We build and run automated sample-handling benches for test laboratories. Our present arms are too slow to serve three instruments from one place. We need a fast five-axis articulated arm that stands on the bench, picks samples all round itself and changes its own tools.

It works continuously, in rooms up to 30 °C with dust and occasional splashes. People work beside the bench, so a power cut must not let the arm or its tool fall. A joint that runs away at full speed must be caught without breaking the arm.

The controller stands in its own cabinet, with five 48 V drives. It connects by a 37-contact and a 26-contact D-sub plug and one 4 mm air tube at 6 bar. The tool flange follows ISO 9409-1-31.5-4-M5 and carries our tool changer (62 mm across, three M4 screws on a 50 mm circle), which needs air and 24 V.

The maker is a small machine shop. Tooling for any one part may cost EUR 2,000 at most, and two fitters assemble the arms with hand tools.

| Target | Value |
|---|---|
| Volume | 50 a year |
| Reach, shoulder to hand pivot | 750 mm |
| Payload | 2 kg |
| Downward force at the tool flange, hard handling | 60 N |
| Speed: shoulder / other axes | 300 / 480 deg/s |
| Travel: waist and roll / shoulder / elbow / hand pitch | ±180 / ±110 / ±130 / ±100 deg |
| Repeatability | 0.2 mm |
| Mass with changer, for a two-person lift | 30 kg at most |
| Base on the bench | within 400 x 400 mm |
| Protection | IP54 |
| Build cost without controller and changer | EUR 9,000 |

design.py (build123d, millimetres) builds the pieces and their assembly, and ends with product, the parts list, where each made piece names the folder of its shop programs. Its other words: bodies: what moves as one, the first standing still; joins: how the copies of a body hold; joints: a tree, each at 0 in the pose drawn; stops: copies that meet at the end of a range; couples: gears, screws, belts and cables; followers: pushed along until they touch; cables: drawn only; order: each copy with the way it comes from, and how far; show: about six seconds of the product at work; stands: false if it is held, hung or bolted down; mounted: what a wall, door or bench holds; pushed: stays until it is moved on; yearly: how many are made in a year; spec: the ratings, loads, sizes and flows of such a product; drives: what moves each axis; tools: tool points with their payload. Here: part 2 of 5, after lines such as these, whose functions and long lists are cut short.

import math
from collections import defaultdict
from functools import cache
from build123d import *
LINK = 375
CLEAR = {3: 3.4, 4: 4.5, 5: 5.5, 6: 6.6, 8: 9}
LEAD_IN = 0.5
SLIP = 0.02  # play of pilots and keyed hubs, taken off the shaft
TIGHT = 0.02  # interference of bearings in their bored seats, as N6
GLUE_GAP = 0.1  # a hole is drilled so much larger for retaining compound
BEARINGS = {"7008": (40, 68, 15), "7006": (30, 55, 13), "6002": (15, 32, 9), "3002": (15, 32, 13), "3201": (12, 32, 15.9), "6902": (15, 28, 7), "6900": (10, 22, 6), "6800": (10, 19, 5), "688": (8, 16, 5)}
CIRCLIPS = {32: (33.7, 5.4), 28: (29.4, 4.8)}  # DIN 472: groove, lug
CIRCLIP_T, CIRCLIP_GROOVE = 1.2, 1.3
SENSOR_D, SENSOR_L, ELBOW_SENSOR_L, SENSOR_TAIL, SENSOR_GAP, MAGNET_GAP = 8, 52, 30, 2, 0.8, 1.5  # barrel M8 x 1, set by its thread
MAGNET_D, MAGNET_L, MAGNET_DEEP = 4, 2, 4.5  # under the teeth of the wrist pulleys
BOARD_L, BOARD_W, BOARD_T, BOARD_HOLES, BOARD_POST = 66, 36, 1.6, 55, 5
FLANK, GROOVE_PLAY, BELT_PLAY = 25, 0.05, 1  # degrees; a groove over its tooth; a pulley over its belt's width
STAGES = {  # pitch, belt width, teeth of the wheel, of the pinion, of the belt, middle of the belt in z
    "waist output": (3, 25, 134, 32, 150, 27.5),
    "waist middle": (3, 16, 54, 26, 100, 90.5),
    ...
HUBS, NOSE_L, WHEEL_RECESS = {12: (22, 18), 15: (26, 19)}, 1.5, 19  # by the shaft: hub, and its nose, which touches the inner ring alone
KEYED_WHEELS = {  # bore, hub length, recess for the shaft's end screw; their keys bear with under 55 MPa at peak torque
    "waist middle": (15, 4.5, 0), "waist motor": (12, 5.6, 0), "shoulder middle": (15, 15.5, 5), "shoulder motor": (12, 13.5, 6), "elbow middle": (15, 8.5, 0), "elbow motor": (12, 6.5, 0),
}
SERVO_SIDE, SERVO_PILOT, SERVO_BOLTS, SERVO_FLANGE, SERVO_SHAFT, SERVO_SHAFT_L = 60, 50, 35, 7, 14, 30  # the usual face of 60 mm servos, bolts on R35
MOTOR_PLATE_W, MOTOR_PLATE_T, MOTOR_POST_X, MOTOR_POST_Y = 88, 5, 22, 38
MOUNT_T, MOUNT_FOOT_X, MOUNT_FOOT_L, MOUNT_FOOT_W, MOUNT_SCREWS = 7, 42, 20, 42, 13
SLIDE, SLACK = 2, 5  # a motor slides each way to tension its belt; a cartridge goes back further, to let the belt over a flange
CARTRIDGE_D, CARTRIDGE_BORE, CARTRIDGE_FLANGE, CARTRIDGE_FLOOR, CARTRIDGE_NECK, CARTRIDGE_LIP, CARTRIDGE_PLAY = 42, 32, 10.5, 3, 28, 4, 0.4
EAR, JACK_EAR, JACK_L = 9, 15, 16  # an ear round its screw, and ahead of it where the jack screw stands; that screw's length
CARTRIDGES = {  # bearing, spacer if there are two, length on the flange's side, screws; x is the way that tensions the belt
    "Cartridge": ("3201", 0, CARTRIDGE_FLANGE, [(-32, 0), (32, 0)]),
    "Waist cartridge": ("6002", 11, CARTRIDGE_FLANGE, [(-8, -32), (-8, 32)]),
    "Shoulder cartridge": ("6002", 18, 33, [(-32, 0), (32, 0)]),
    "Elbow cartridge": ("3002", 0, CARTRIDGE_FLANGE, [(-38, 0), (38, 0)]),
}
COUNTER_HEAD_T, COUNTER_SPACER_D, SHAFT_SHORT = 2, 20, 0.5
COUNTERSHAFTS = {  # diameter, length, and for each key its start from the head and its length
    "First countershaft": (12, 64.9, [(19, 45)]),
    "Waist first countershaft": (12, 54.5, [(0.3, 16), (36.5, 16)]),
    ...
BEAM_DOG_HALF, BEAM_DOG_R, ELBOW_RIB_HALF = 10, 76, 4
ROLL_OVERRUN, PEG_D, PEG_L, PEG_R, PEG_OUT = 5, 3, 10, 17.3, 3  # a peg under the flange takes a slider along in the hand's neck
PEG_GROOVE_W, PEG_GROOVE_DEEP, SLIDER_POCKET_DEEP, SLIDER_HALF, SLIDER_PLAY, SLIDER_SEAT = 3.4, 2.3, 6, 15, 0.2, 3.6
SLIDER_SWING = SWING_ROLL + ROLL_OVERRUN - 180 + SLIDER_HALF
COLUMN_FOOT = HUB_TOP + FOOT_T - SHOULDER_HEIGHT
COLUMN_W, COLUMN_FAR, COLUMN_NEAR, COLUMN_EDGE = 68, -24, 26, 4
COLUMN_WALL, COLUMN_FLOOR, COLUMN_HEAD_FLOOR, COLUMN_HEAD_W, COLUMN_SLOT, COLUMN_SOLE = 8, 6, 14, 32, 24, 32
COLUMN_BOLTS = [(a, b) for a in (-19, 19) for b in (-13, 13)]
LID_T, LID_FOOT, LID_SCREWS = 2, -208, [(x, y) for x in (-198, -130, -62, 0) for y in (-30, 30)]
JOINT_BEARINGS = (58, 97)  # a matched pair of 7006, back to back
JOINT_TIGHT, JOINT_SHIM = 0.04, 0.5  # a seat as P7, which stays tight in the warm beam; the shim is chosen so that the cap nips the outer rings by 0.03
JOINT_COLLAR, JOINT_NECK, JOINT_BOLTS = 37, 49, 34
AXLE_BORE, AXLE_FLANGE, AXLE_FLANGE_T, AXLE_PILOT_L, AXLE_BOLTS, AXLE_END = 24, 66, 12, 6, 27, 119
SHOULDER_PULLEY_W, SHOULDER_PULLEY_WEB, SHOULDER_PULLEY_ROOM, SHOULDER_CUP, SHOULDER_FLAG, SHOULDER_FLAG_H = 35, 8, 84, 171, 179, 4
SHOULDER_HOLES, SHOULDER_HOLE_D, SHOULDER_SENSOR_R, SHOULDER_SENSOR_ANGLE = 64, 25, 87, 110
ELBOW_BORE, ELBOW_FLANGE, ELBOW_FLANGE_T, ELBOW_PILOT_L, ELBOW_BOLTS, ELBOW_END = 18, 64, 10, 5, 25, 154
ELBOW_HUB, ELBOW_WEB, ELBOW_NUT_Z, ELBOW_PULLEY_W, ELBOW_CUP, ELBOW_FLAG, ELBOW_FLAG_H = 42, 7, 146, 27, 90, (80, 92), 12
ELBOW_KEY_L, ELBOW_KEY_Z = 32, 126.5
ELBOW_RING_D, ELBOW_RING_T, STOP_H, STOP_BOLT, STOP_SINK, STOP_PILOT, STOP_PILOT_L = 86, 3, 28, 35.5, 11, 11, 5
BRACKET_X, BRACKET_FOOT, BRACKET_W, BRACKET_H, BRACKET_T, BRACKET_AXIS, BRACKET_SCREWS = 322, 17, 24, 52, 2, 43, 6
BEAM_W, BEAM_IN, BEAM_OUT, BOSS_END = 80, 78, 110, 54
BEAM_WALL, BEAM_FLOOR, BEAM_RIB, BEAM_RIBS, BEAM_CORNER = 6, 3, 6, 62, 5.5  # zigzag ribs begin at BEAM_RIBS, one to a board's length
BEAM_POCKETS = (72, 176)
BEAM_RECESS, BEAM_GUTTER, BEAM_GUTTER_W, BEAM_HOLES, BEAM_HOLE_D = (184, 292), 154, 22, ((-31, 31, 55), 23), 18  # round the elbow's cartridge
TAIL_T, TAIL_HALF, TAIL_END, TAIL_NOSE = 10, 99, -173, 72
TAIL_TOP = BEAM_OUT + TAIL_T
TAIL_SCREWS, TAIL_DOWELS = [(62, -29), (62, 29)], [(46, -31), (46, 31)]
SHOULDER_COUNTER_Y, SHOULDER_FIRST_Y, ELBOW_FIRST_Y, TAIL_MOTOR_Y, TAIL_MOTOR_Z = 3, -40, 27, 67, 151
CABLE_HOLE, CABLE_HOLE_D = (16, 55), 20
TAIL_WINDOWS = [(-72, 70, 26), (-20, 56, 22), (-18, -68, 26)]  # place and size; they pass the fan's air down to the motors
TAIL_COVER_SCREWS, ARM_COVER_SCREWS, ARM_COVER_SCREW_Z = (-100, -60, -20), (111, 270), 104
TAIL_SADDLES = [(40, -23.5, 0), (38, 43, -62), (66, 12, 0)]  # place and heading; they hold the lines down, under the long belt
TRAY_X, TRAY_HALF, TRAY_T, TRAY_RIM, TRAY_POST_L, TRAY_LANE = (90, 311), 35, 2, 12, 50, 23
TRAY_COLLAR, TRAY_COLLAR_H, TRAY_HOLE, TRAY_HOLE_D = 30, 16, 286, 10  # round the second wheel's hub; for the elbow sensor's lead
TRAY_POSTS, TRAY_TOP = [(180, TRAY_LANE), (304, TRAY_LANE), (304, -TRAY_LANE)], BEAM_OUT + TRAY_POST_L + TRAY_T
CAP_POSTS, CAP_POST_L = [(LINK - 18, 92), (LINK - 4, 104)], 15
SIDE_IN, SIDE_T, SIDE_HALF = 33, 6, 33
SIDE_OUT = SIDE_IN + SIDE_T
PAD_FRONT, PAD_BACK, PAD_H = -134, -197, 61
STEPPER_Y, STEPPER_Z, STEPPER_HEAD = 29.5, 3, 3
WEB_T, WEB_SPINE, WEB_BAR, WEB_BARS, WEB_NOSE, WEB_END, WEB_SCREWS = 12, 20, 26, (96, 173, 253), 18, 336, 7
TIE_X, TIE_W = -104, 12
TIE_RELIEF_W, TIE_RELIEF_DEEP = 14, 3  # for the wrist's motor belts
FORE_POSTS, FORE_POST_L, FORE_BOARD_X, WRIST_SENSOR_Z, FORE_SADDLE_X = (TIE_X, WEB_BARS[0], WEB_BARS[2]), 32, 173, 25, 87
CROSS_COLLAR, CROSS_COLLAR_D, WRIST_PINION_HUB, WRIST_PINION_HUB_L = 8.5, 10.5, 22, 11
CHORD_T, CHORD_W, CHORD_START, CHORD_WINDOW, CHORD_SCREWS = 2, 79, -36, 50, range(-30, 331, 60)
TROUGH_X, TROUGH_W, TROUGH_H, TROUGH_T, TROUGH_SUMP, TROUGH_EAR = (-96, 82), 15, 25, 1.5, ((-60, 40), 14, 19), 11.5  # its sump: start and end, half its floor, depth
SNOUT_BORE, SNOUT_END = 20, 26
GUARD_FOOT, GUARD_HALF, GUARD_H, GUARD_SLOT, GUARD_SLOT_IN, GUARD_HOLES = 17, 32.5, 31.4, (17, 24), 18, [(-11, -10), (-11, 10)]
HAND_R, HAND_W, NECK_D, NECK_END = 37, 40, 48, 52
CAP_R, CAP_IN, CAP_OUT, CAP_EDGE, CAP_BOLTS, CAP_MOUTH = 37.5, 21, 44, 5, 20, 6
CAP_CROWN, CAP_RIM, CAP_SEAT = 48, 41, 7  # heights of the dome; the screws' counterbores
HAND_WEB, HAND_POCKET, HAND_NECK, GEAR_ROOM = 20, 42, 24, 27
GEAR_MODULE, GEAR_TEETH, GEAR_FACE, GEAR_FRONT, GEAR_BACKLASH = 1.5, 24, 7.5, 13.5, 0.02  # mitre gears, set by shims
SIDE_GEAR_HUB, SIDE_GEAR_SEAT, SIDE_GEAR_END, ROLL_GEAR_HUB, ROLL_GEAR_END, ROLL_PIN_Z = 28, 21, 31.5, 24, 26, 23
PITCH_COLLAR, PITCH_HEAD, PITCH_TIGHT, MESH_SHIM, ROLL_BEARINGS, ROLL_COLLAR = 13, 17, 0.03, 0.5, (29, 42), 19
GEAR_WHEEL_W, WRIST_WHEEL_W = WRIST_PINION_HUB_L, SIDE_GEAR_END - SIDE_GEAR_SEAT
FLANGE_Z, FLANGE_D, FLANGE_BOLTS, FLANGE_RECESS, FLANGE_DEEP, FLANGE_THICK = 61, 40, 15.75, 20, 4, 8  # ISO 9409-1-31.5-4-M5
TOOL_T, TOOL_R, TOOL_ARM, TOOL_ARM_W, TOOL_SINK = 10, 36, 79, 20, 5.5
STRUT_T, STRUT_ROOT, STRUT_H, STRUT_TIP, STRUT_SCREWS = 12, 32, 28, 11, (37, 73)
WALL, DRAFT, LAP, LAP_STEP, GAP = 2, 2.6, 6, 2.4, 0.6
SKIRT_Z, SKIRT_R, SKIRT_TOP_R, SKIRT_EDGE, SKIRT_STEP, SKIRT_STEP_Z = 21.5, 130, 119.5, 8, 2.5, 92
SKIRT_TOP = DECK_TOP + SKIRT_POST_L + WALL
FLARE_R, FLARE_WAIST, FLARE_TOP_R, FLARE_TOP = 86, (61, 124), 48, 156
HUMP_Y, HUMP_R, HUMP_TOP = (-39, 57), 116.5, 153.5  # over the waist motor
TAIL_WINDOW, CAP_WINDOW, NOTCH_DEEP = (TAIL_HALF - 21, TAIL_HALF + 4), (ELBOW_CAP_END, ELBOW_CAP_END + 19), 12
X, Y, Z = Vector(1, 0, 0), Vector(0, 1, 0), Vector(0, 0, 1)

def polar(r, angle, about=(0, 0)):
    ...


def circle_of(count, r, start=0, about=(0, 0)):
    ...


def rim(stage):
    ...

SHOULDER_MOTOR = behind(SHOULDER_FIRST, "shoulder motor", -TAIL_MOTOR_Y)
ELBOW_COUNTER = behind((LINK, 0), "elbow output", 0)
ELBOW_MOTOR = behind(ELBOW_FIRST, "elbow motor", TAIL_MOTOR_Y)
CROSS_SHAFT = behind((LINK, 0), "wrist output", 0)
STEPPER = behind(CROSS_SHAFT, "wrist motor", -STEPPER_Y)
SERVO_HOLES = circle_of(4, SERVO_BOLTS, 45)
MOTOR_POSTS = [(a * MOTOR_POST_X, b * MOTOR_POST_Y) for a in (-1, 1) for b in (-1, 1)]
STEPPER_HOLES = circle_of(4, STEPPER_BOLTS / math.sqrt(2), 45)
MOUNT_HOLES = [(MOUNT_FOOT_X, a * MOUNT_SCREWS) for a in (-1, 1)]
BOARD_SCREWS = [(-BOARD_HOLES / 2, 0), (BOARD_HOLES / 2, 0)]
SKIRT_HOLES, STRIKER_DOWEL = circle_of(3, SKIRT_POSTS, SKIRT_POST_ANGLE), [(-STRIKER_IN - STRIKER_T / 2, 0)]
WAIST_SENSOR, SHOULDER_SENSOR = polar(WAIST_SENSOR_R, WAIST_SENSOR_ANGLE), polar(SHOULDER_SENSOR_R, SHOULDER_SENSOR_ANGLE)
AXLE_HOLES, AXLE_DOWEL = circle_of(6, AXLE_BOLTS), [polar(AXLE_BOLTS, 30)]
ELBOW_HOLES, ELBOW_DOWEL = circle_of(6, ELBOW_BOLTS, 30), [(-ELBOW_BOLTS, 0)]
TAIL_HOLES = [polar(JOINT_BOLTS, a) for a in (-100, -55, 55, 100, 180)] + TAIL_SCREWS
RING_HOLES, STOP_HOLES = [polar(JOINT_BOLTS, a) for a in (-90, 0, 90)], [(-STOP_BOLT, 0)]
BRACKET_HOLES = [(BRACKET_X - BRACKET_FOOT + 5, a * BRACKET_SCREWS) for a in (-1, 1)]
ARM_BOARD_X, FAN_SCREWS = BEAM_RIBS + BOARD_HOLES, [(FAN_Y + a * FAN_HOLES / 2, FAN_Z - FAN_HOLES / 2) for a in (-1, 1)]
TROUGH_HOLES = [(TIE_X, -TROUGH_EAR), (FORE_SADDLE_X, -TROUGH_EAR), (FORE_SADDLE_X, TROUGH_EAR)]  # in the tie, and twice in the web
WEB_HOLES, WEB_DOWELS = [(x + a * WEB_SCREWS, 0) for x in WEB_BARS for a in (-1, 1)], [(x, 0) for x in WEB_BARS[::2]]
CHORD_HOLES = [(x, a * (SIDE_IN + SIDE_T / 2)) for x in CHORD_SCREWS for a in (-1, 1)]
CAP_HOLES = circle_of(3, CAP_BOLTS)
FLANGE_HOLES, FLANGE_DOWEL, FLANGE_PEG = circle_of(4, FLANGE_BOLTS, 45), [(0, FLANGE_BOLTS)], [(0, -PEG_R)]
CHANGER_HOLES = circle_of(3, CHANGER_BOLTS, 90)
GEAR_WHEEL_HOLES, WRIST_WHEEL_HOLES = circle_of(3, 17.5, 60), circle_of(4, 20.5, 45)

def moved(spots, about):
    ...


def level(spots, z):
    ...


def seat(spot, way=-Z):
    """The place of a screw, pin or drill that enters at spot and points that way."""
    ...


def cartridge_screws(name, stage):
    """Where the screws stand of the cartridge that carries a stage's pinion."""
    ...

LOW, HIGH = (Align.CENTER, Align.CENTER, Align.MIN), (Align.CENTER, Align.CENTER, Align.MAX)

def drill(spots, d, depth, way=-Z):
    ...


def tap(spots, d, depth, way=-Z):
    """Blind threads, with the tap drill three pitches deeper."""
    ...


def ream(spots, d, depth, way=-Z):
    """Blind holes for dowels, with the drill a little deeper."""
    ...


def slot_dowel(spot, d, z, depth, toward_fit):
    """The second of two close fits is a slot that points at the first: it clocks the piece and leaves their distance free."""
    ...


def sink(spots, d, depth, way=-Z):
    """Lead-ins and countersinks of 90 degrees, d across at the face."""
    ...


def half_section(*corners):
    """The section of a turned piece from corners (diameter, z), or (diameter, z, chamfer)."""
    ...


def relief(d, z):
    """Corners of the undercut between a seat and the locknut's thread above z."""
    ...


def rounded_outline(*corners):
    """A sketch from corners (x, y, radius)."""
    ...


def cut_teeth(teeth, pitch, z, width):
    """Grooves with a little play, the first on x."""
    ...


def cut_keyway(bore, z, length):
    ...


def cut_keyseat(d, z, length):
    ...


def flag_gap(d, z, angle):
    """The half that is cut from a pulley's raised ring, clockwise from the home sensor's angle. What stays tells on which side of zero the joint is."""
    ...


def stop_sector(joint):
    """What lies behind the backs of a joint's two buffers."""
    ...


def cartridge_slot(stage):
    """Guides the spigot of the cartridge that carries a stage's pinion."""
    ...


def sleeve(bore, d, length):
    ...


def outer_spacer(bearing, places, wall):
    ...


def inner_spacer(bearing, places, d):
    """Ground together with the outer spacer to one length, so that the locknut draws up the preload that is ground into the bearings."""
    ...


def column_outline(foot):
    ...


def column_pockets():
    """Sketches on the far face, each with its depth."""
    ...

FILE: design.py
def make_column():
    """A channel for the harness, open to the far side, where a lid closes it."""
    with BuildPart() as column:
        extrude(Plane.XY.offset(COLUMN_FAR) * column_outline(COLUMN_FOOT), amount=COLUMN_NEAR - COLUMN_FAR, dir=Z)
        fillet([e for e in column.edges().group_by(Axis.Z)[-1] if e.center().X > COLUMN_FOOT + 1], COLUMN_EDGE)
        for pocket, depth in column_pockets().values():
            extrude(pocket, amount=depth, dir=Z, mode=Mode.SUBTRACT)
        drill([(0, 0, COLUMN_NEAR)], BEARINGS["7006"][0], COLUMN_HEAD_FLOOR)
        sink([(0, 0, COLUMN_NEAR)], BEARINGS["7006"][0] + 2 * LEAD_IN, LEAD_IN)
        tap(level(AXLE_HOLES, COLUMN_NEAR), 6, 17)
        ream(level(AXLE_DOWEL, COLUMN_NEAR), 5, 11)
        tap(level(LID_SCREWS, COLUMN_FAR), 3, 8, Z)
        tap([(COLUMN_FOOT, y, z) for y, z in COLUMN_BOLTS], 6, 14, X)
    return column.part


def make_column_lid():
    with BuildPart() as lid:
        extrude(column_outline(LID_FOOT), amount=LID_T, dir=Z)
        drill(level(LID_SCREWS, LID_T), CLEAR[3], LID_T)
    return lid.part


# ================================================================ drive parts that the joints share
def make_motor_plate():
    with BuildPart() as plate:
        with BuildSketch():
            RectangleRounded(SERVO_SIDE, MOTOR_PLATE_W, 5)
            Circle(SERVO_PILOT / 2 + 0.1, mode=Mode.SUBTRACT)
        extrude(amount=MOTOR_PLATE_T)
        drill(level(SERVO_HOLES + MOTOR_POSTS, MOTOR_PLATE_T), 5, MOTOR_PLATE_T)
    return plate.part


def mount_foot():
    with BuildSketch() as foot:
        with Locations((MOUNT_FOOT_X, 0)):
            RectangleRounded(MOUNT_FOOT_L, MOUNT_FOOT_W, 2)
    return foot.sketch


@cache
def make_motor_mount():
    """A servo of the tail hangs from it; its solid foot leads the motor's heat into tail plate and beam."""
    side, foot, end = SERVO_SIDE / 2, MOUNT_FOOT_W / 2, MOUNT_FOOT_X + MOUNT_FOOT_L / 2
    half = [(-side, side, 5), (side, side, 3), (side + 2, foot, 7), (end, foot, 2)]
    with BuildPart() as mount:
        extrude(rounded_outline(*half, *[(x, -y, r) for x, y, r in half[::-1]]), amount=MOUNT_T, dir=Z)
        extrude(mount_foot(), amount=TAIL_MOTOR_Z - TAIL_TOP, dir=-Z)
        drill([(0, 0, MOUNT_T)], SERVO_PILOT + SLIP, MOUNT_T)
        sink([(0, 0, 0)], SERVO_PILOT + SLIP + 2 * LEAD_IN, LEAD_IN, Z)
        drill(level(SERVO_HOLES, MOUNT_T), 5, MOUNT_T)
        tap(level(MOUNT_HOLES, TAIL_TOP - TAIL_MOTOR_Z), 5, 12, Z)
    return mount.part


def cartridge_stack(name):
    """The outer faces of a cartridge's bearings."""
    size, spacer, back, _ = CARTRIDGES[name]
    width = BEARINGS[size][2]
    return CARTRIDGE_FLOOR - back, CARTRIDGE_FLOOR - back + (2 * width + spacer if spacer else width)


def cartridge_ears(name):
    """Their start and end in x, and half their width."""
    (x0, _), (x1, y1) = CARTRIDGES[name][3]
    return x0 - EAR, x1 + JACK_EAR, y1 + EAR


def cartridge_jacks(name):
    """The screws on whose shanks a jack screw bears."""
    screws = CARTRIDGES[name][3]
    return [(x, y) for x, y in screws if x == screws[1][0]]


def cartridge_blank(name):
    back, (floor, end), (x0, x1, half) = CARTRIDGES[name][2], cartridge_stack(name), cartridge_ears(name)
    bore, groove, top, flange = CARTRIDGE_BORE - TIGHT, CIRCLIPS[CARTRIDGE_BORE][0], end + CARTRIDGE_LIP, math.ceil(2 * math.hypot(max(-x0, x1), half))
    body = [(CARTRIDGE_D, -back, 1), (CARTRIDGE_D, -CARTRIDGE_FLANGE)] if back > CARTRIDGE_FLANGE else []
    return half_section(
        (CARTRIDGE_NECK, -back), *body, (flange, -CARTRIDGE_FLANGE), (flange, 0), (CARTRIDGE_D, 0), (CARTRIDGE_D, top, 1),
        (bore, top, LEAD_IN), (bore, end + CIRCLIP_GROOVE), (groove, end + CIRCLIP_GROOVE), (groove, end), (bore, end), (bore, floor), (CARTRIDGE_NECK, floor),
    )


def cartridge(name):
    """Holds a countershaft's bearings. A jack screw in the ear bears on the clamping screw's shank, and draws it along to tension the belt."""
    (x0, x1, half), screws, boss = cartridge_ears(name), CARTRIDGES[name][3], CARTRIDGE_D / 2 + 1
    with BuildPart() as body:
        revolve(cartridge_blank(name), Axis.Z)
        with BuildSketch() as outline:
            Circle(boss)
            with Locations(((x0 + x1) / 2, 0)):
                RectangleRounded(x1 - x0, 2 * half, 3)
            fillet([v for v in outline.vertices() if abs(math.hypot(v.X, v.Y) - boss) < 0.01 and abs(v.Y) > 1], 6.5)
            with Locations(*moved(screws, ((SLACK - SLIDE) / 2, 0))):
                SlotOverall(CLEAR[6] + SLIDE + SLACK, CLEAR[6], mode=Mode.SUBTRACT)
        extrude(amount=2 * CARTRIDGE_D, both=True, mode=Mode.INTERSECT)
        drill([(x1, y, -CARTRIDGE_FLANGE / 2) for _, y in cartridge_jacks(name)], 4, JACK_EAR - SLACK, -X)
    return body.part


@cache
def make_cartridge():
    return cartridge("Cartridge")


def make_waist_cartridge():
    return cartridge("Waist cartridge")


def make_shoulder_cartridge():
    return cartridge("Shoulder cartridge")


def make_elbow_cartridge():
    return cartridge("Elbow cartridge")


def make_countershaft_spacer():
    size, length = CARTRIDGES["Shoulder cartridge"][:2]
    return sleeve(BEARINGS[size][0] + 0.1, COUNTER_SPACER_D, length)


def countershaft(name):
    """Head at z = 0; a screw in the far end clamps pulleys, spacer and inner rings against it."""
    d, length, keys = COUNTERSHAFTS[name]
    head = HUBS[d][1]
    with BuildPart() as shaft:
        revolve(half_section((0, -length), (d, -length, LEAD_IN), (d, 0), (head, 0), (head, COUNTER_HEAD_T, LEAD_IN), (0, COUNTER_HEAD_T)), Axis.Z)
        for start, key_length in keys:
            cut_keyseat(d, -start - key_length / 2, key_length)
        tap([(0, 0, -length)], 5, 12, Z)
    return shaft.part


@cache
def make_first_countershaft():
    return countershaft("First countershaft")


def make_waist_first_countershaft():
    return countershaft("Waist first countershaft")


def make_waist_countershaft():
    return countershaft("Waist countershaft")


def make_shoulder_countershaft():
    return countershaft("Shoulder countershaft")


def make_elbow_countershaft():
    return countershaft("Elbow countershaft")


def keyed_wheel(stage):
    """A large pulley for a countershaft, hub down; a driver reaches the cartridge's screws through its holes."""
    pitch, width, teeth = STAGES[stage][:3]
    (bore, hub, recess), r = KEYED_WHEELS[stage], rim(stage)
    (hub_d, nose), top = HUBS[bore], hub + width + BELT_PLAY
    web = r - 6 - hub_d / 2
    holes = hub_d / 2 + 2 + web / 2
    mouth = [(WHEEL_RECESS, top, LEAD_IN), (WHEEL_RECESS, top - recess), (bore, top - recess)] if recess else [(bore, top, 0.3)]
    with BuildPart() as wheel:
        revolve(half_section((bore, 0, 0.3), (nose, 0), (nose, NOSE_L), (hub_d, NOSE_L, LEAD_IN), (hub_d, hub), (2 * r, hub), (2 * r, top), *mouth), Axis.Z)
        cut_teeth(teeth, pitch, hub, top - hub)
        cut_keyway(bore, 0, top)
        if web > 12:
            drill(level(circle_of(6, holes, 30), top), math.floor(min(web - 2, holes - 4, 25)), top - hub)
    return wheel.part


def make_waist_wheel():
    return keyed_wheel("waist motor")


def make_waist_second_wheel():
    return keyed_wheel("waist middle")


def make_shoulder_first_wheel():
    return keyed_wheel("shoulder motor")


def make_shoulder_second_wheel():
    return keyed_wheel("shoulder middle")


def make_elbow_wheel():
    return keyed_wheel("elbow motor")


def make_elbow_second_wheel():
    return keyed_wheel("elbow middle")


@cache
def make_junction_board():
    """Feeds two encoders, two home sensors and a fan, and gathers their signals in one cable."""
    with BuildPart() as board:
        with BuildSketch():
            Rectangle(BOARD_L, BOARD_W)
        extrude(amount=BOARD_T)
        drill(level(BOARD_SCREWS, BOARD_T), 3.2, BOARD_T)
    return board.part


# ================================================================ shoulder, upper arm and elbow
def make_shoulder_axle():
    d, flange, end = BEARINGS["7006"][0], COLUMN_NEAR + AXLE_FLANGE_T, COLUMN_NEAR - AXLE_PILOT_L
    with BuildPart() as axle:
        revolve(half_section(
            (AXLE_BORE, end, 1), (d - SLIP, end, LEAD_IN), (d - SLIP, COLUMN_NEAR), (AXLE_FLANGE, COLUMN_NEAR, LEAD_IN), (AXLE_FLANGE, flange, LEAD_IN), (JOINT_COLLAR - SLIP, flange),
            (JOINT_COLLAR - SLIP, JOINT_BEARINGS[0], 0.3), (d, JOINT_BEARINGS[0]), *relief(d, BEAM_OUT), (d, AXLE_END, 1), (AXLE_BORE, AXLE_END, 1),
        ), Axis.Z)
        drill(level(AXLE_HOLES, flange), CLEAR[6], AXLE_FLANGE_T)
        drill(level(AXLE_DOWEL, flange), 5, AXLE_FLANGE_T)
    return axle.part


def shoulder_pulley_blank():
    d, top, flag = 2 * rim("shoulder output"), SHOULDER_PULLEY_W, SHOULDER_PULLEY_W + SHOULDER_FLAG_H
    return half_section(
        (JOINT_COLLAR, 0, 1), (d, 0), (d, top), (SHOULDER_FLAG, top), (SHOULDER_FLAG, flag), (SHOULDER_PULLEY_ROOM, flag), (SHOULDER_PULLEY_ROOM, SHOULDER_PULLEY_WEB), (JOINT_COLLAR, SHOULDER_PULLEY_WEB, LEAD_IN),
    )


def shoulder_cup():
    """The room of the beam's dog; the lug that is left carries the buffers."""
    with BuildSketch(Plane.XY.offset(SHOULDER_PULLEY_W + SHOULDER_FLAG_H)) as cup:
        Circle(SHOULDER_CUP / 2)
        add(stop_sector("shoulder"), mode=Mode.SUBTRACT)
        fillet([v for v in cup.vertices() if abs(v.Y) > 1], 4.2)
        Circle(SHOULDER_PULLEY_ROOM / 2)
    return cup.sketch


def shoulder_flag_gap():
    return flag_gap(SHOULDER_FLAG, SHOULDER_PULLEY_W + SHOULDER_FLAG_H, SHOULDER_SENSOR_ANGLE)


def make_shoulder_pulley():
    """Stands still on the axle's flange. Its cup holds the shoulder's stop, and its rim is the home flag."""
    top = SHOULDER_PULLEY_W + SHOULDER_FLAG_H
    with BuildPart() as pulley:
        revolve(shoulder_pulley_blank(), Axis.Z)
        extrude(shoulder_cup(), amount=top - SHOULDER_PULLEY_WEB, dir=-Z, mode=Mode.SUBTRACT)
        extrude(shoulder_flag_gap(), amount=SHOULDER_FLAG_H, dir=-Z, mode=Mode.SUBTRACT)
        cut_teeth(STAGES["shoulder output"][2], 5, 0, SHOULDER_PULLEY_W)
        drill(level(AXLE_HOLES, top), CLEAR[6], top)
        drill(level(AXLE_DOWEL, top), 5, top)
        drill([(*polar(SHOULDER_HOLES, angle), top) for angle in (*range(-90, 91, 30), 180)], SHOULDER_HOLE_D, top)
    return pulley.part


@cache
def make_joint_spacer():
    return outer_spacer("7006", JOINT_BEARINGS, 3)


@cache
def make_joint_inner_spacer():
    return inner_spacer("7006", JOINT_BEARINGS, JOINT_COLLAR)


def beam_recess():
    """The seat of the elbow's cartridge, with a gutter for its ear and for the key of its jack screw."""
    (x0, x1), wide, narrow = BEAM_RECESS, BEAM_W / 2 - BEAM_WALL, BEAM_GUTTER_W / 2
    half = [(BEAM_GUTTER, narrow, BEAM_CORNER), (x0, narrow, 2), (x0, wide, BEAM_CORNER), (x1, wide, BEAM_CORNER)]
    return Plane.XY.offset(BEAM_OUT) * rounded_outline(*half, *[(x, -y, r) for x, y, r in half[::-1]])


def make_beam():
    """The upper arm: a ribbed bar with the shoulder's and the elbow's bearing seats. The dog on the shoulder's boss meets the buffers."""
    ends, half, bore = [(0, 0), (LINK, 0)], BEAM_W / 2 - BEAM_WALL, BEARINGS["7006"][1] - JOINT_TIGHT
    lean, floor, cartridge_seat = math.atan2(2 * half, BOARD_HOLES), BEAM_IN + BEAM_FLOOR, BEAM_OUT - CARTRIDGE_FLANGE
    foot, tip = BOARD_HOLES - BEAM_RIB / 2 / math.sin(lean), BEAM_RIB / 2 / math.cos(lean)
    with BuildPart() as beam:
        with BuildSketch(Plane.XY.offset(BEAM_IN)):
            SlotCenterPoint((LINK / 2, 0), (LINK, 0), BEAM_W)
        extrude(amount=BEAM_OUT - BEAM_IN)
        with BuildSketch(Plane.XY.offset(BOSS_END)) as bosses:
            Circle(BEAM_W / 2)
            RectangleRounded(BEAM_DOG_R, 2 * BEAM_DOG_HALF, 1, align=(Align.MIN, Align.CENTER))
            fillet([v for v in bosses.vertices() if v.X < BEAM_W / 2 and abs(v.Y) > 1], 10.5)
        extrude(amount=BEAM_IN - BOSS_END)
        with Locations((LINK, 0, BOSS_END)):
            Cylinder(BEAM_W / 2, BEAM_IN - BOSS_END, align=LOW)
        with BuildSketch(Plane.XY.offset(BEAM_OUT)):
            x = BEAM_RIBS + BOARD_HOLES
            add(rounded_outline((x - foot, -half, BEAM_CORNER), (x + foot, -half, BEAM_CORNER), (x, half - tip, BEAM_CORNER)))
            for x, end, way in zip((BEAM_RIBS, BEAM_RIBS + 2 * BOARD_HOLES), BEAM_POCKETS, (1, -1)):
                add(rounded_outline((end, half, BEAM_CORNER), (x + way * foot, half, BEAM_CORNER), (end, tip - half + way * (end - x) * math.tan(lean), BEAM_CORNER)))
            add(cartridge_slot("elbow output"))
        extrude(amount=floor - BEAM_OUT, mode=Mode.SUBTRACT)
        extrude(beam_recess(), amount=CARTRIDGE_FLANGE, dir=-Z, mode=Mode.SUBTRACT)
        drill([(ELBOW_COUNTER[0] + x, a * BEAM_HOLES[1], cartridge_seat) for x in BEAM_HOLES[0] for a in (-1, 1)], BEAM_HOLE_D, cartridge_seat - floor)
        tap(level(cartridge_screws("Elbow cartridge", "elbow output"), cartridge_seat), 6, 11)
        drill(level(ends, BEAM_OUT), bore, BEAM_OUT - JOINT_BEARINGS[0] + JOINT_SHIM)
        drill(level(ends, BEAM_OUT), JOINT_NECK, BEAM_OUT - BOSS_END)
        sink(level(ends, BEAM_OUT), bore + 2 * LEAD_IN, LEAD_IN)
        tap(level(TAIL_HOLES, BEAM_OUT), 5, 14)
        ream(level(TAIL_DOWELS, BEAM_OUT), 5, 9)
        tap(level(moved(RING_HOLES, ends[1]) + BRACKET_HOLES, BEAM_OUT), 4, 10)
        drill(level(moved(STOP_HOLES, ends[1]), BEAM_OUT), STOP_PILOT, STOP_PILOT_L + 0.5)
        tap(level(moved(STOP_HOLES, ends[1]), BEAM_OUT - STOP_PILOT_L - 0.5), 6, 14)
        tap(level(TRAY_POSTS + moved(BOARD_SCREWS, (ARM_BOARD_X, 0)), BEAM_OUT), 3, 8)
        for side in (-1, 1):
            tap([(x, side * BEAM_W / 2, ARM_COVER_SCREW_Z) for x in ARM_COVER_SCREWS], 3, BEAM_WALL + 2, Y * -side)
            tap([(x, side * BEAM_W / 2, z) for x, z in CAP_POSTS], 3, 7, Y * -side)
    return beam.part


def make_tail_plate():
    """Carries both servos, three countershafts and the fan behind the shoulder, and caps its bearings."""
    stages = {"shoulder output": "Shoulder cartridge", "shoulder middle": "Cartridge", "elbow middle": "Cartridge"}
    notch, tongue = max(SHOULDER_MOTOR[0], ELBOW_MOTOR[0]) + SERVO_SIDE / 2 + SLIDE + 1, TAIL_MOTOR_Y - SERVO_SIDE / 2 - 2
    half = [(TAIL_END, tongue, 2), (notch, tongue, 3), (notch, TAIL_HALF, 5), (-5, TAIL_HALF, 20), (TAIL_NOSE, 36, 6)]
    with BuildPart() as plate:
        with BuildSketch(Plane.XY.offset(BEAM_OUT)):
            add(rounded_outline(*half, *[(x, -y, r) for x, y, r in half[::-1]]))
            with Locations(*moved(MOUNT_HOLES, SHOULDER_MOTOR), *moved(MOUNT_HOLES, ELBOW_MOTOR)):
                SlotOverall(CLEAR[5] + 2 * SLIDE, CLEAR[5], mode=Mode.SUBTRACT)
            for stage in stages:
                add(cartridge_slot(stage), mode=Mode.SUBTRACT)
            with Locations(*[(CABLE_HOLE[0], a * CABLE_HOLE[1]) for a in (-1, 1)]):
                Circle(CABLE_HOLE_D / 2, mode=Mode.SUBTRACT)
            for x, y, d in TAIL_WINDOWS:
                with Locations((x, y)):
                    Circle(d / 2, mode=Mode.SUBTRACT)
            Circle(JOINT_NECK / 2, mode=Mode.SUBTRACT)
        extrude(amount=TAIL_T)
        drill(level(TAIL_HOLES, TAIL_TOP), CLEAR[5], TAIL_T)
        drill(level(TAIL_DOWELS[:1], TAIL_TOP), 5, TAIL_T)
        slot_dowel(TAIL_DOWELS[1], 5, TAIL_TOP, TAIL_T, TAIL_DOWELS[0])
        drill(level([spot for stage, name in stages.items() for spot in cartridge_screws(name, stage)], TAIL_TOP), 6, TAIL_T)
        drill([(*SHOULDER_SENSOR, TAIL_TOP)], SENSOR_D, TAIL_T)
        drill([(x, y, TAIL_TOP) for x, y, _ in TAIL_SADDLES], 3, TAIL_T)
        tap([(TAIL_END, *spot) for spot in FAN_SCREWS], 3, 8, X)
        for side in (-1, 1):
            tap([(x, side * TAIL_HALF, TAIL_TOP - TAIL_T / 2) for x in TAIL_COVER_SCREWS], 3, 8, Y * -side)
    return plate.part


def make_cable_tray():
    """Lies over the elbow's belts and keeps the forearm's lines off them. It lifts aside with the lines on it when a belt is changed."""
    (x0, x1), slide = TRAY_X, SLIDE + SLACK
    with BuildPart() as tray:
        with Locations((x0, 0, 0)):
            Box(x1 - x0, 2 * TRAY_HALF, TRAY_RIM, align=(Align.MIN, Align.CENTER, Align.MIN))
        with Locations((x0, 0, TRAY_T)):
            Box(x1 - x0, 2 * (TRAY_HALF - TRAY_T), TRAY_RIM, align=(Align.MIN, Align.CENTER, Align.MIN), mode=Mode.SUBTRACT)
        for width, mode in ((TRAY_COLLAR + 2 * TRAY_T, Mode.ADD), (TRAY_COLLAR, Mode.SUBTRACT)):
            with BuildSketch():
                with Locations((ELBOW_COUNTER[0] + (SLACK - SLIDE) / 2, 0)):
                    SlotOverall(width + slide, width)
            extrude(amount=TRAY_COLLAR_H, mode=mode)
        drill([(TRAY_HOLE, 0, TRAY_T)], TRAY_HOLE_D, TRAY_T)
        drill(level(TRAY_POSTS, TRAY_T), CLEAR[3], TRAY_T)
    return tray.part


def make_elbow_shaft():
    d, flange, end = BEARINGS["7006"][0], SIDE_OUT + ELBOW_FLANGE_T, SIDE_OUT - ELBOW_PILOT_L
    with BuildPart() as shaft:
        revolve(half_section(
            (ELBOW_BORE, end, 2), (d - SLIP, end, LEAD_IN), (d - SLIP, SIDE_OUT), (ELBOW_FLANGE, SIDE_OUT, LEAD_IN), (ELBOW_FLANGE, flange, 1), (JOINT_COLLAR, flange, 1),
            (JOINT_COLLAR, JOINT_BEARINGS[0], 0.3), (d, JOINT_BEARINGS[0]), *relief(d, ELBOW_NUT_Z), (d, ELBOW_END, 1), (ELBOW_BORE, ELBOW_END, 1.5),
        ), Axis.Z)
        cut_keyseat(d, ELBOW_KEY_Z, ELBOW_KEY_L)
        drill(level(ELBOW_HOLES, flange), 5, ELBOW_FLANGE_T)
        drill(level(ELBOW_DOWEL, flange), 4, ELBOW_FLANGE_T)
    return shaft.part


ELBOW_PULLEY_Z = STAGES["elbow output"][5] - ELBOW_PULLEY_W / 2


def elbow_pulley_blank():
    bore, d, low, flag = BEARINGS["7006"][0], 2 * rim("elbow output"), ELBOW_PULLEY_Z, ELBOW_NUT_Z + ELBOW_FLAG_H
    return half_section(
        (bore, BEAM_OUT, LEAD_IN), (JOINT_COLLAR + 1, BEAM_OUT), (JOINT_COLLAR + 1, BEAM_OUT + 2), (ELBOW_HUB, BEAM_OUT + 2, LEAD_IN), (ELBOW_HUB, low), (d, low), (d, low + ELBOW_PULLEY_W),
        (ELBOW_FLAG[1], low + ELBOW_PULLEY_W), (ELBOW_FLAG[1], flag), (ELBOW_FLAG[0], flag), (ELBOW_FLAG[0], ELBOW_NUT_Z), (bore, ELBOW_NUT_Z, LEAD_IN),
    )


def elbow_cup():
    """The room of the elbow's stop; the rib that is left meets its buffers."""
    with BuildSketch(Plane.XY.offset(ELBOW_PULLEY_Z)) as cup:
        Circle(ELBOW_CUP / 2)
        Circle(ELBOW_HUB / 2, mode=Mode.SUBTRACT)
        Rectangle(ELBOW_CUP, 2 * ELBOW_RIB_HALF, align=(Align.MIN, Align.CENTER), mode=Mode.SUBTRACT)
        fillet(cup.vertices(), 3.2)
    return cup.sketch


def elbow_flag_gap():
    return flag_gap(ELBOW_FLAG[1], ELBOW_NUT_Z + ELBOW_FLAG_H, 180)


def make_elbow_pulley():
    """Keyed to the elbow's shaft. Its cup covers the stop, and the half ring on top is the home flag."""
    with BuildPart() as pulley:
        revolve(elbow_pulley_blank(), Axis.Z)
        extrude(elbow_cup(), amount=ELBOW_NUT_Z - ELBOW_WEB - ELBOW_PULLEY_Z, dir=Z, mode=Mode.SUBTRACT)
        extrude(elbow_flag_gap(), amount=ELBOW_FLAG_H, dir=-Z, mode=Mode.SUBTRACT)
        cut_teeth(STAGES["elbow output"][2], 5, ELBOW_PULLEY_Z, ELBOW_PULLEY_W)
        cut_keyway(BEARINGS["7006"][0], BEAM_OUT, ELBOW_NUT_Z - BEAM_OUT)
    return pulley.part


def make_elbow_stop():
    """A ring that caps the elbow's bearings, with the block that carries the buffers; a pilot under the block leads their force into the beam."""
    with BuildPart() as stop:
        with BuildSketch() as ring:
            Circle(ELBOW_RING_D / 2)
            Circle(JOINT_NECK / 2, mode=Mode.SUBTRACT)
        extrude(amount=ELBOW_RING_T)
        with BuildSketch():
            add(ring.sketch)
            add(stop_sector("elbow"), mode=Mode.INTERSECT)
        extrude(amount=STOP_H)
        with Locations(*STOP_HOLES):
            Cylinder((STOP_PILOT - SLIP) / 2, STOP_PILOT_L, align=HIGH)
        chamfer(stop.edges().group_by(Axis.Z)[0], LEAD_IN)
        drill(level(STOP_HOLES, STOP_H), CLEAR[6], STOP_H + STOP_PILOT_L)
        drill(level(STOP_HOLES, STOP_H), 11, STOP_SINK)
        drill(level(RING_HOLES, ELBOW_RING_T), CLEAR[4], ELBOW_RING_T)
        sink(level(RING_HOLES, ELBOW_RING_T), 9, (9 - CLEAR[4]) / 2)
    return stop.part


def angle_section(foot, high):
    """Bent sheet with its upright at x = 0."""
    return rounded_outline((-foot, 0, 0), (0, 0, 2 * BRACKET_T), (0, high, 0), (-BRACKET_T, high, 0), (-BRACKET_T, BRACKET_T, BRACKET_T), (-foot, BRACKET_T, 0))

def make_sensor_bracket():
    with BuildPart() as bracket:
        with BuildSketch(Plane.XZ):
            add(angle_section(BRACKET_FOOT, BRACKET_H))
        extrude(amount=BRACKET_W / 2, both=True)
        drill(level(moved(BRACKET_HOLES, (-BRACKET_X, 0)), BRACKET_T), CLEAR[4], BRACKET_T)
        drill([(0, 0, BRACKET_AXIS)], SENSOR_D + 0.4, BRACKET_T, -X)
    return bracket.part


# ================================================================ forearm and wrist
@cache
def make_side_plate():
    """Both sides of the forearm: the far one is this one turned over about the link's axis."""
    with BuildPart() as plate:
        with BuildSketch(Plane.XY.offset(SIDE_IN)):
            add(rounded_outline(
                (LINK, -SIDE_HALF, 0), (LINK, SIDE_HALF, 0), (TIE_X - 8, SIDE_HALF, 10), (PAD_FRONT + 4, 0, 6), (PAD_BACK, 0, 4), (PAD_BACK, -PAD_H, 5), (PAD_FRONT + 2, -PAD_H, 5), (PAD_FRONT + 10, -SIDE_HALF, 6),
            ))
            with Locations((LINK, 0)):
                Circle(SIDE_HALF)
                Circle(BEARINGS["6900"][1] / 2, mode=Mode.SUBTRACT)
            Circle(BEARINGS["7006"][0] / 2, mode=Mode.SUBTRACT)
            with Locations((-66, 0), *[(x + 40, 0) for x in WEB_BARS[:2]], (WEB_BARS[2] + 48, 0)):
                SlotOverall(52, 38, mode=Mode.SUBTRACT)
            with Locations(STEPPER):
                Circle(16, mode=Mode.SUBTRACT)
            with Locations(CROSS_SHAFT, *moved(STEPPER_HOLES, STEPPER)):
                SlotOverall(CLEAR[4] + 2 * SLIDE, CLEAR[4], mode=Mode.SUBTRACT)
        extrude(amount=SIDE_T)
        with BuildSketch(Plane.XY.offset(SIDE_OUT)):
            with Locations(*moved(STEPPER_HOLES, STEPPER)):
                SlotOverall(8.4 + 2 * SLIDE, 8.4)
        extrude(amount=-STEPPER_HEAD, mode=Mode.SUBTRACT)
        sink([(0, 0, SIDE_OUT)], BEARINGS["7006"][0] + 2 * LEAD_IN, LEAD_IN)
        sink([(LINK, 0, SIDE_OUT)], BEARINGS["6900"][1] + 2 * LEAD_IN, LEAD_IN)
        drill(level(ELBOW_HOLES, SIDE_OUT), CLEAR[5], SIDE_T)
        drill(level(ELBOW_DOWEL + WEB_DOWELS[1:], SIDE_OUT), 4, SIDE_T)
        slot_dowel(WEB_DOWELS[0], 4, SIDE_OUT, SIDE_T, WEB_DOWELS[1])
        drill(level(WEB_HOLES + [(TIE_X, 0)], SIDE_OUT), CLEAR[4], SIDE_T)
        drill(level(moved(CAP_HOLES, (LINK, 0)), SIDE_OUT), 3, SIDE_T)
        for side in (-1, 1):
            tap([(x, side * SIDE_HALF, SIDE_IN + SIDE_T / 2) for x in CHORD_SCREWS], 3, 7, Y * -side)
    return plate.part


@cache
def make_chord():
    """One above and one below close the side plates to a box from elbow to wrist. The notch in its rear end lets a motor belt in."""
    with BuildPart() as chord:
        with BuildSketch(Plane.XY.offset(SIDE_HALF)):
            with Locations((CHORD_START, 0)):
                RectangleRounded(WEB_END - BRACKET_T - CHORD_START, CHORD_W, 2, align=(Align.MIN, Align.CENTER))
            with Locations(*[(x, 0) for x in (CHORD_START, *WEB_BARS)]):
                Circle(CHORD_WINDOW / 2, mode=Mode.SUBTRACT)
        extrude(amount=CHORD_T)
        drill(level(CHORD_HOLES, SIDE_HALF + CHORD_T), CLEAR[3], CHORD_T)
    return chord.part


def make_web():
    """Lies between the side plates, its z across the link; its nose holds the two wrist sensors."""
    bars = [(x - WEB_BAR / 2, x + WEB_BAR / 2) for x in WEB_BARS] + [(WEB_END - WEB_NOSE, WEB_END)]
    with BuildPart() as web:
        with BuildSketch():
            with Locations((bars[0][0], 0)):
                Rectangle(WEB_END - bars[0][0], 2 * SIDE_IN, align=(Align.MIN, Align.CENTER))
            for (_, left), (right, _) in zip(bars, bars[1:]):
                with Locations(*[((left + right) / 2, a * (WEB_SPINE / 2 + SIDE_IN / 2)) for a in (-1, 1)]):
                    RectangleRounded(right - left, SIDE_IN, 6, mode=Mode.SUBTRACT)
        extrude(amount=WEB_T / 2, both=True)
        drill([(x, 0, WEB_T / 2) for x in (FORE_SADDLE_X, *FORE_POSTS[1:])] + level(TROUGH_HOLES[1:] + moved(BOARD_SCREWS, (FORE_BOARD_X, 0)) + moved(GUARD_HOLES, (WEB_END, 0)), WEB_T / 2), 3, WEB_T)
        for side in (-1, 1):
            tap([(x, side * SIDE_IN, 0) for x, _ in WEB_HOLES], 4, 12, Y * -side)
            drill([(x, side * SIDE_IN, 0) for x, _ in WEB_DOWELS], 4, 11, Y * -side)
            drill([(WEB_END, side * WRIST_SENSOR_Z, 0)], SENSOR_D, WEB_NOSE, -X)
    return web.part


@cache
def make_wrist_guard():
    """Shuts half the forearm's mouth to fingers; the belts pass in its slots. Backed by the chord, it carries a buffer that the hand's neck meets at 101 degrees."""
    low, high = GUARD_SLOT
    with BuildPart() as guard:
        with BuildSketch(Plane.XZ):
            add(angle_section(GUARD_FOOT, GUARD_H))
        extrude(amount=GUARD_HALF, both=True)
        with BuildSketch(Plane.YZ):
            with Locations(*[(a * GUARD_HALF, (low + high) / 2) for a in (-1, 1)]):
                SlotOverall(2 * (GUARD_HALF - GUARD_SLOT_IN), high - low)
        extrude(amount=-BRACKET_T, mode=Mode.SUBTRACT)
        drill(level(GUARD_HOLES, BRACKET_T), CLEAR[3], BRACKET_T)
    return guard.part


def tie_relief():
    """Lets the near motor belt pass; the far one's is this turned over."""
    with BuildSketch(Plane.XY.offset(WEB_T / 2)) as way:
        with Locations((0, STAGES["wrist motor"][5])):
            SlotOverall(TIE_W + 2 * TIE_RELIEF_W, TIE_RELIEF_W)
    return way.sketch


def make_tie():
    with BuildPart() as tie:
        Box(TIE_W, 2 * SIDE_IN, WEB_T)
        for turn in SIDES.values():
            extrude(turn * tie_relief(), amount=-TIE_RELIEF_DEEP, mode=Mode.SUBTRACT)
        drill([(0, y, WEB_T / 2) for y in (0, -TROUGH_EAR)], 3, WEB_T)
        for side in (-1, 1):
            tap([(0, side * SIDE_IN, 0)], 4, 12, Y * -side)
    return tie.part


def make_cable_trough():
    """Stands on tie and web, between the two wrist drives, and keeps all lines off their belts and wheels. Its snout takes them from the elbow's shaft."""
    (x0, x1), ((start, end), half, deep), ear = TROUGH_X, TROUGH_SUMP, CLEAR[3]
    floor = [(start, 0, 20), (-half, -deep, 10), (half, -deep, 10), (end, 0, 12)]
    with BuildPart() as trough:
        with BuildSketch(Plane.XZ) as side:
            add(rounded_outline((x0 - 10, 2 * TROUGH_H, 0), (x0 - 10, 0, 0), *floor, (x1 + 10, 0, 0), (x1 + 10, 2 * TROUGH_H, 0)))
        extrude(amount=TROUGH_W / 2, both=True)
        with Locations((x0, 0, TROUGH_H)):
            Box(x1 - x0, TROUGH_W, 2 * TROUGH_H, align=(Align.MIN, Align.CENTER, Align.MAX), mode=Mode.INTERSECT)
        with Locations(seat((0, SNOUT_END, -WEB_T / 2), -Y)):
            Cylinder(SNOUT_BORE / 2 + TROUGH_T, SNOUT_END, align=HIGH)
        with BuildSketch(Plane.XZ):
            add(side.sketch_local)
            offset(amount=-TROUGH_T)
        extrude(amount=TROUGH_W / 2 - TROUGH_T, both=True, mode=Mode.SUBTRACT)
        drill([(0, SNOUT_END, -WEB_T / 2)], SNOUT_BORE, SNOUT_END, -Y)
        with BuildSketch():
            with Locations((TIE_X - ear - 1, -TROUGH_EAR - ear - 1)):
                Rectangle(x0 + 8 - TIE_X + ear + 1, TROUGH_EAR + ear + 1 - TROUGH_W / 2 + TROUGH_T, align=(Align.MIN, Align.MIN))
            with Locations((x1, 0)):
                Rectangle(2 * (FORE_SADDLE_X - x1), 2 * (TROUGH_EAR + ear + 1), align=(Align.MIN, Align.CENTER))
        extrude(amount=TROUGH_T)
        drill(level(TROUGH_HOLES + [(FORE_SADDLE_X, 0)], TROUGH_T), CLEAR[3], TROUGH_T)
    return trough.part


def stepped_shaft(d, half, *middle):
    """Two equal journals, and the corners of what lies between them."""
    return half_section((0, -half), (d, -half, 0.4), (d, middle[0][1]), *middle, (d, middle[-1][1]), (d, half, 0.4), (0, half))


def make_cross_shaft():
    """The fixed axle of both wrist countershafts."""
    with BuildPart() as shaft:
        revolve(stepped_shaft(BEARINGS["688"][0], SIDE_IN, (CROSS_COLLAR_D, -CROSS_COLLAR, 0.2), (CROSS_COLLAR_D, CROSS_COLLAR, 0.2)), Axis.Z)
        for side in (-1, 1):
            tap([(0, 0, side * SIDE_IN)], 4, 12, Z * -side)
    return shaft.part


def plain_wheel(stage, bore, width, holes, magnet=False):
    """A disc pulley that is bonded to its hub with retaining compound, and locked by a set screw on the hub's flat."""
    r = rim(stage)
    with BuildPart() as wheel:
        revolve(half_section((bore, 0, LEAD_IN), (2 * r, 0), (2 * r, width), (bore, width, LEAD_IN)), Axis.Z)
        cut_teeth(STAGES[stage][2], STAGES[stage][0], 0, width)
        drill(level(holes, width), CLEAR[5], width)
        drill([(r, 0, width / 2)], 4, r - bore / 2 + 1, -X)
        if magnet:
            drill([(-r, 0, width / 2)], MAGNET_D + GLUE_GAP, MAGNET_DEEP, X)
    return wheel.part


@cache
def make_wrist_wheel():
    return plain_wheel("wrist motor", WRIST_PINION_HUB, GEAR_WHEEL_W, GEAR_WHEEL_HOLES)


@cache
def make_wrist_pulley():
    return plain_wheel("wrist output", SIDE_GEAR_HUB, WRIST_WHEEL_W, WRIST_WHEEL_HOLES, magnet=True)


def wrist_cap_section():
    room, rise = SIDE_HALF + 1, CAP_CROWN - CAP_RIM
    with BuildSketch(Plane.XZ) as section:
        with BuildLine():
            Polyline((0, CAP_CROWN), (0, SIDE_OUT + 1), (9, SIDE_OUT + 1), (9, SIDE_OUT), (room, SIDE_OUT), (room, CAP_IN), (CAP_R, CAP_IN), (CAP_R, CAP_RIM))
            RadiusArc((0, CAP_CROWN), (CAP_R, CAP_RIM), (CAP_R**2 + rise**2) / (2 * rise))
        make_face()
        fillet(section.vertices().sort_by_distance((CAP_R, CAP_RIM, 0))[0], CAP_EDGE)
    return section.sketch


@cache
def make_wrist_cap():
    """Retains the pitch bearing and guards the wrist pulley; open behind for plate and belt."""
    with BuildPart() as cap:
        revolve(wrist_cap_section(), Axis.Z)
        with Locations((-CAP_MOUTH, 0, SIDE_OUT)):
            Box(CAP_R, 2 * CAP_R, SIDE_OUT - CAP_IN, align=(Align.MAX, Align.CENTER, Align.MAX), mode=Mode.SUBTRACT)
        drill(level(CAP_HOLES, CAP_OUT), CLEAR[3], CAP_OUT - SIDE_OUT)
        drill(level(CAP_HOLES, CAP_CROWN), CAP_SEAT, CAP_CROWN - CAP_OUT)
    return cap.part


def hand_blank():
    _, d, width = BEARINGS["6902"]
    bore, groove, end = d - TIGHT, CIRCLIPS[d][0], ROLL_BEARINGS[1] + width
    with BuildPart() as blank:
        with BuildSketch(Plane.XZ) as section:
            Circle(HAND_R)
            Rectangle(NECK_D, NECK_END, align=(Align.CENTER, Align.MIN))
            split(bisect_by=Plane.YZ)
            chamfer(section.vertices().sort_by_distance((NECK_D / 2, NECK_END, 0))[0], 1)
            fillet(section.vertices().sort_by_distance((NECK_D / 2, HAND_R - 9, 0))[0], 6)
        revolve(axis=Axis.Z)
        revolve(half_section(
            (0, ROLL_PIN_Z - 2), (HAND_NECK, ROLL_PIN_Z - 2), (HAND_NECK, ROLL_BEARINGS[0]), (bore, ROLL_BEARINGS[0]), (bore, end), (groove, end), (groove, end + CIRCLIP_GROOVE), (bore, end + CIRCLIP_GROOVE),
            (bore, NECK_END - LEAD_IN), (bore + 2 * LEAD_IN, NECK_END), (0, NECK_END),
        ), Axis.Z, mode=Mode.SUBTRACT)
    return blank.part


def gear_room():
    """The window across the hand through which the roll gear goes in."""
    teeth, hub, front, step = HAND_POCKET / 2, ROLL_GEAR_HUB / 2 + 3, GEAR_FRONT - 3, SIDE_GEAR_SEAT + 0.5
    return Plane.YZ * rounded_outline((-teeth, front, 3.5), (teeth, front, 3.5), (teeth, step, 3.5), (hub, step, 0), (hub, GEAR_ROOM, 3.5), (-hub, GEAR_ROOM, 3.5), (-hub, step, 0), (-teeth, step, 3.5))


def roll_arc(half, width, z):
    """An arc on the circle of the roll stop's peg, so far to each side of y."""
    with BuildSketch(Plane.XY.offset(z)) as arc:
        SlotArc(Edge.make_three_point_arc(*[polar(PEG_R, 90 + a * half) for a in (-1, 0, 1)]), width)
    return arc.sketch


def peg_groove():
    with BuildSketch(Plane.XY.offset(NECK_END)) as groove:
        Circle(PEG_R + PEG_GROOVE_W / 2)
        Circle(PEG_R - PEG_GROOVE_W / 2, mode=Mode.SUBTRACT)
    return groove.sketch


def slider_pocket():
    return roll_arc(SLIDER_HALF + SLIDER_SWING, PEG_GROOVE_W, NECK_END)


def slider_outline():
    return roll_arc(SLIDER_HALF, PEG_GROOVE_W - SLIDER_PLAY, 0)


SLIDER_H = FLANGE_Z - FLANGE_THICK - NECK_END + SLIDER_POCKET_DEEP - SLIDER_PLAY
SLIDER_SEATS = [polar(PEG_R, 90 + a * (SLIDER_HALF + math.degrees((SLIDER_SEAT - PEG_D) / 2 / PEG_R))) for a in (-1, 1)]
SLIDER_SEAT_DEEP = SLIDER_H - SLIDER_POCKET_DEEP + PEG_GROOVE_DEEP


def make_roll_slider():
    """Greased, and shut in by the flange. The peg takes it along to either end of its pocket, which lets the roll turn 370 degrees and no more."""
    with BuildPart() as slider:
        extrude(slider_outline(), amount=SLIDER_H, dir=Z)
        drill(level(SLIDER_SEATS, SLIDER_H), SLIDER_SEAT, SLIDER_SEAT_DEEP)
    return slider.part


def make_hand():
    """The carrier of the differential: a ball with two flats, the pitch axis along x, and the roll's bearings and stop in its neck."""
    with BuildPart() as hand:
        add(hand_blank())
        Box(HAND_W, 4 * HAND_R, 4 * HAND_R, mode=Mode.INTERSECT)
        for side in (-1, 1):
            drill([(side * HAND_W / 2, 0, 0)], HAND_POCKET, (HAND_W - HAND_WEB) / 2, X * -side)
        extrude(gear_room(), amount=HAND_W / 2, both=True, mode=Mode.SUBTRACT)
        drill([(HAND_W / 2, 0, 0)], PITCH_COLLAR, HAND_W, -X)
        sink([(HAND_WEB / 2, 0, 0)], PITCH_COLLAR + 2 * LEAD_IN, LEAD_IN, -X)
        extrude(peg_groove(), amount=PEG_GROOVE_DEEP, dir=-Z, mode=Mode.SUBTRACT)
        extrude(slider_pocket(), amount=SLIDER_POCKET_DEEP, dir=-Z, mode=Mode.SUBTRACT)
    return hand.part


def make_pitch_shaft():
    """Pressed into the hand up to its head. A shim on either shoulder sets that side gear's mesh."""
    collar, shoulder = PITCH_COLLAR + PITCH_TIGHT, GEAR_FRONT - MESH_SHIM
    with BuildPart() as shaft:
        revolve(stepped_shaft(BEARINGS["6900"][0], SIDE_OUT, (PITCH_HEAD, -shoulder, LEAD_IN), (PITCH_HEAD, -HAND_WEB / 2), (collar, -HAND_WEB / 2), (collar, shoulder, 0.2)), Axis.Z)
    return shaft.part


@cache
def make_gear_spacer():
    d, _, width = BEARINGS["6800"]
    return sleeve(d + 0.1, PITCH_COLLAR - 0.2, SIDE_GEAR_END - GEAR_FRONT - 2 * width)


def make_roll_spacer():
    return outer_spacer("6902", ROLL_BEARINGS, 2)


def make_tool_flange():
    """The roll shaft with its flange to ISO 9409-1-31.5-4-M5."""
    d, _, width = BEARINGS["6902"]
    under, collar = FLANGE_Z - FLANGE_THICK, ROLL_BEARINGS[1] + width
    with BuildPart() as flange:
        revolve(half_section(
            (0, GEAR_FRONT), (d, GEAR_FRONT, LEAD_IN), (d, collar), (ROLL_COLLAR, collar), (ROLL_COLLAR, under), (FLANGE_D, under, LEAD_IN), (FLANGE_D, FLANGE_Z, LEAD_IN),
            (FLANGE_RECESS, FLANGE_Z, LEAD_IN), (FLANGE_RECESS, FLANGE_Z - FLANGE_DEEP), (0, FLANGE_Z - FLANGE_DEEP),
        ), Axis.Z)
        drill(level(FLANGE_HOLES + FLANGE_DOWEL, FLANGE_Z), 5, FLANGE_THICK)
        drill(level(FLANGE_PEG, FLANGE_Z), PEG_D, FLANGE_THICK)
        drill([(d / 2, 0, ROLL_PIN_Z)], 3, d, -X)
    return flange.part


def make_tool_plate():
    """Adapts the flange to the tool changer; its arm leads the air line out."""
    with BuildPart() as plate:
        with BuildSketch() as outline:
            Circle(TOOL_R)
            SlotCenterPoint((0, (TOOL_ARM_W / 2 - TOOL_ARM) / 2), (0, 0), TOOL_ARM_W)
            fillet([v for v in outline.vertices() if abs(math.hypot(v.X, v.Y) - TOOL_R) < 0.1 and v.Y < -1], 12)
        extrude(amount=TOOL_T)
        Cylinder((FLANGE_RECESS - SLIP) / 2, FLANGE_DEEP - 1, align=HIGH)
        chamfer(plate.edges().group_by(Axis.Z)[0], LEAD_IN)
        drill(level(FLANGE_HOLES, TOOL_T), CLEAR[5], TOOL_T)
        drill(level(FLANGE_HOLES, TOOL_T), 10, TOOL_SINK)
        slot_dowel(FLANGE_DOWEL[0], 5, TOOL_T, TOOL_T, (0, 0))
        drill(level(CHANGER_HOLES, TOOL_T), 4, TOOL_T)
        drill([(0, -y, TOOL_T) for y in STRUT_SCREWS], CLEAR[4], TOOL_T)
        sink([(0, -y, 0) for y in STRUT_SCREWS], 9, (9 - CLEAR[4]) / 2, Z)
    return plate.part


def make_hose_strut():
    """Stands on the tool plate's arm, x outward along it; it keeps the air line off the work."""
    with BuildPart() as strut:
        with BuildSketch():
            add(rounded_outline((STRUT_ROOT, 0, 0), (TOOL_ARM, 0, 0), (TOOL_ARM, STRUT_TIP, 5), (STRUT_ROOT + 8, STRUT_H, 5), (STRUT_ROOT, STRUT_H, 2)))
            add(rounded_outline((STRUT_ROOT + 10, 3, 2.5), (TOOL_ARM - 1, 3, 2.5), (STRUT_ROOT + 10, STRUT_H - 8, 2.5)), mode=Mode.SUBTRACT)
        extrude(amount=STRUT_T / 2, both=True)
        tap([(x, 0, 0) for x in STRUT_SCREWS], 4, 7.5, Y)
    return strut.part


# ================================================================ covers
# Each is its outside less the same shape one wall smaller, which is also the forming tool. "past" carries it on beyond the rim.
def skirt_shape(inset=0, past=0):
    lean = (SKIRT_R - SKIRT_STEP - SKIRT_TOP_R) / (SKIRT_TOP - SKIRT_Z)
    step = [(SKIRT_R - lean * (z - SKIRT_Z) - back, z) for back, z in ((0, SKIRT_STEP_Z - SKIRT_STEP), (SKIRT_STEP, SKIRT_STEP_Z))]
    with BuildPart() as shape:
        with BuildSketch(Plane.XZ) as section:
            with BuildLine():
                Polyline((FLARE_TOP_R, FLARE_TOP), (-20, FLARE_TOP), (-20, -20), (SKIRT_R + lean * (SKIRT_Z + 20), -20), *step, (SKIRT_TOP_R, SKIRT_TOP), (FLARE_R, SKIRT_TOP))
                ThreePointArc((FLARE_R, SKIRT_TOP), FLARE_WAIST, (FLARE_TOP_R, FLARE_TOP))
            make_face()
            for corner, r in (((SKIRT_TOP_R, SKIRT_TOP), SKIRT_EDGE), ((FLARE_R, SKIRT_TOP), 20), ((FLARE_TOP_R, FLARE_TOP), 4), (step[0], 4), (step[1], 3)):
                fillet(section.vertices().sort_by_distance((*corner, 0))[0], r)
            if inset:
                offset(amount=-inset)
            with Locations((0, SKIRT_Z - past)):
                Rectangle(2 * SKIRT_R, 2 * FLARE_TOP, align=(Align.MIN, Align.MIN), mode=Mode.INTERSECT)
        revolve(axis=Axis.Z)
        with BuildPart() as hump:
            with BuildSketch(Plane.XY.offset(SKIRT_TOP - 16)) as plan:
                Circle(HUMP_R - inset)
                with Locations((8 + inset, HUMP_Y[0] + inset)):
                    Rectangle(HUMP_R, HUMP_Y[1] - HUMP_Y[0] - 2 * inset, align=(Align.MIN, Align.MIN), mode=Mode.INTERSECT)
                fillet(plan.vertices(), 10 - inset)
            extrude(amount=HUMP_TOP - inset - SKIRT_TOP + 16, taper=DRAFT)
            fillet(hump.edges().group_by(Axis.Z)[-1], 5 - inset)
    return shape.part


def column_window():
    return Pos(0, -(COLUMN_NEAR + COLUMN_FAR) / 2, FLARE_TOP) * rounded_outline(*[(a * (COLUMN_W / 2 + 1.2), b * ((COLUMN_NEAR - COLUMN_FAR) / 2 + 1.2), 3) for a, b in ((-1, -1), (1, -1), (1, 1), (-1, 1))])


def make_skirt():
    """With the column's lid off and the upper arm level, it lifts 100 up the column and bares the waist drive."""
    with BuildPart() as skirt:
        add(skirt_shape())
        add(skirt_shape(WALL, 1), mode=Mode.SUBTRACT)
        extrude(column_window(), amount=NOTCH_DEEP, dir=-Z, mode=Mode.SUBTRACT)
        drill(level(SKIRT_HOLES, SKIRT_TOP), CLEAR[3], WALL)
    return skirt.part
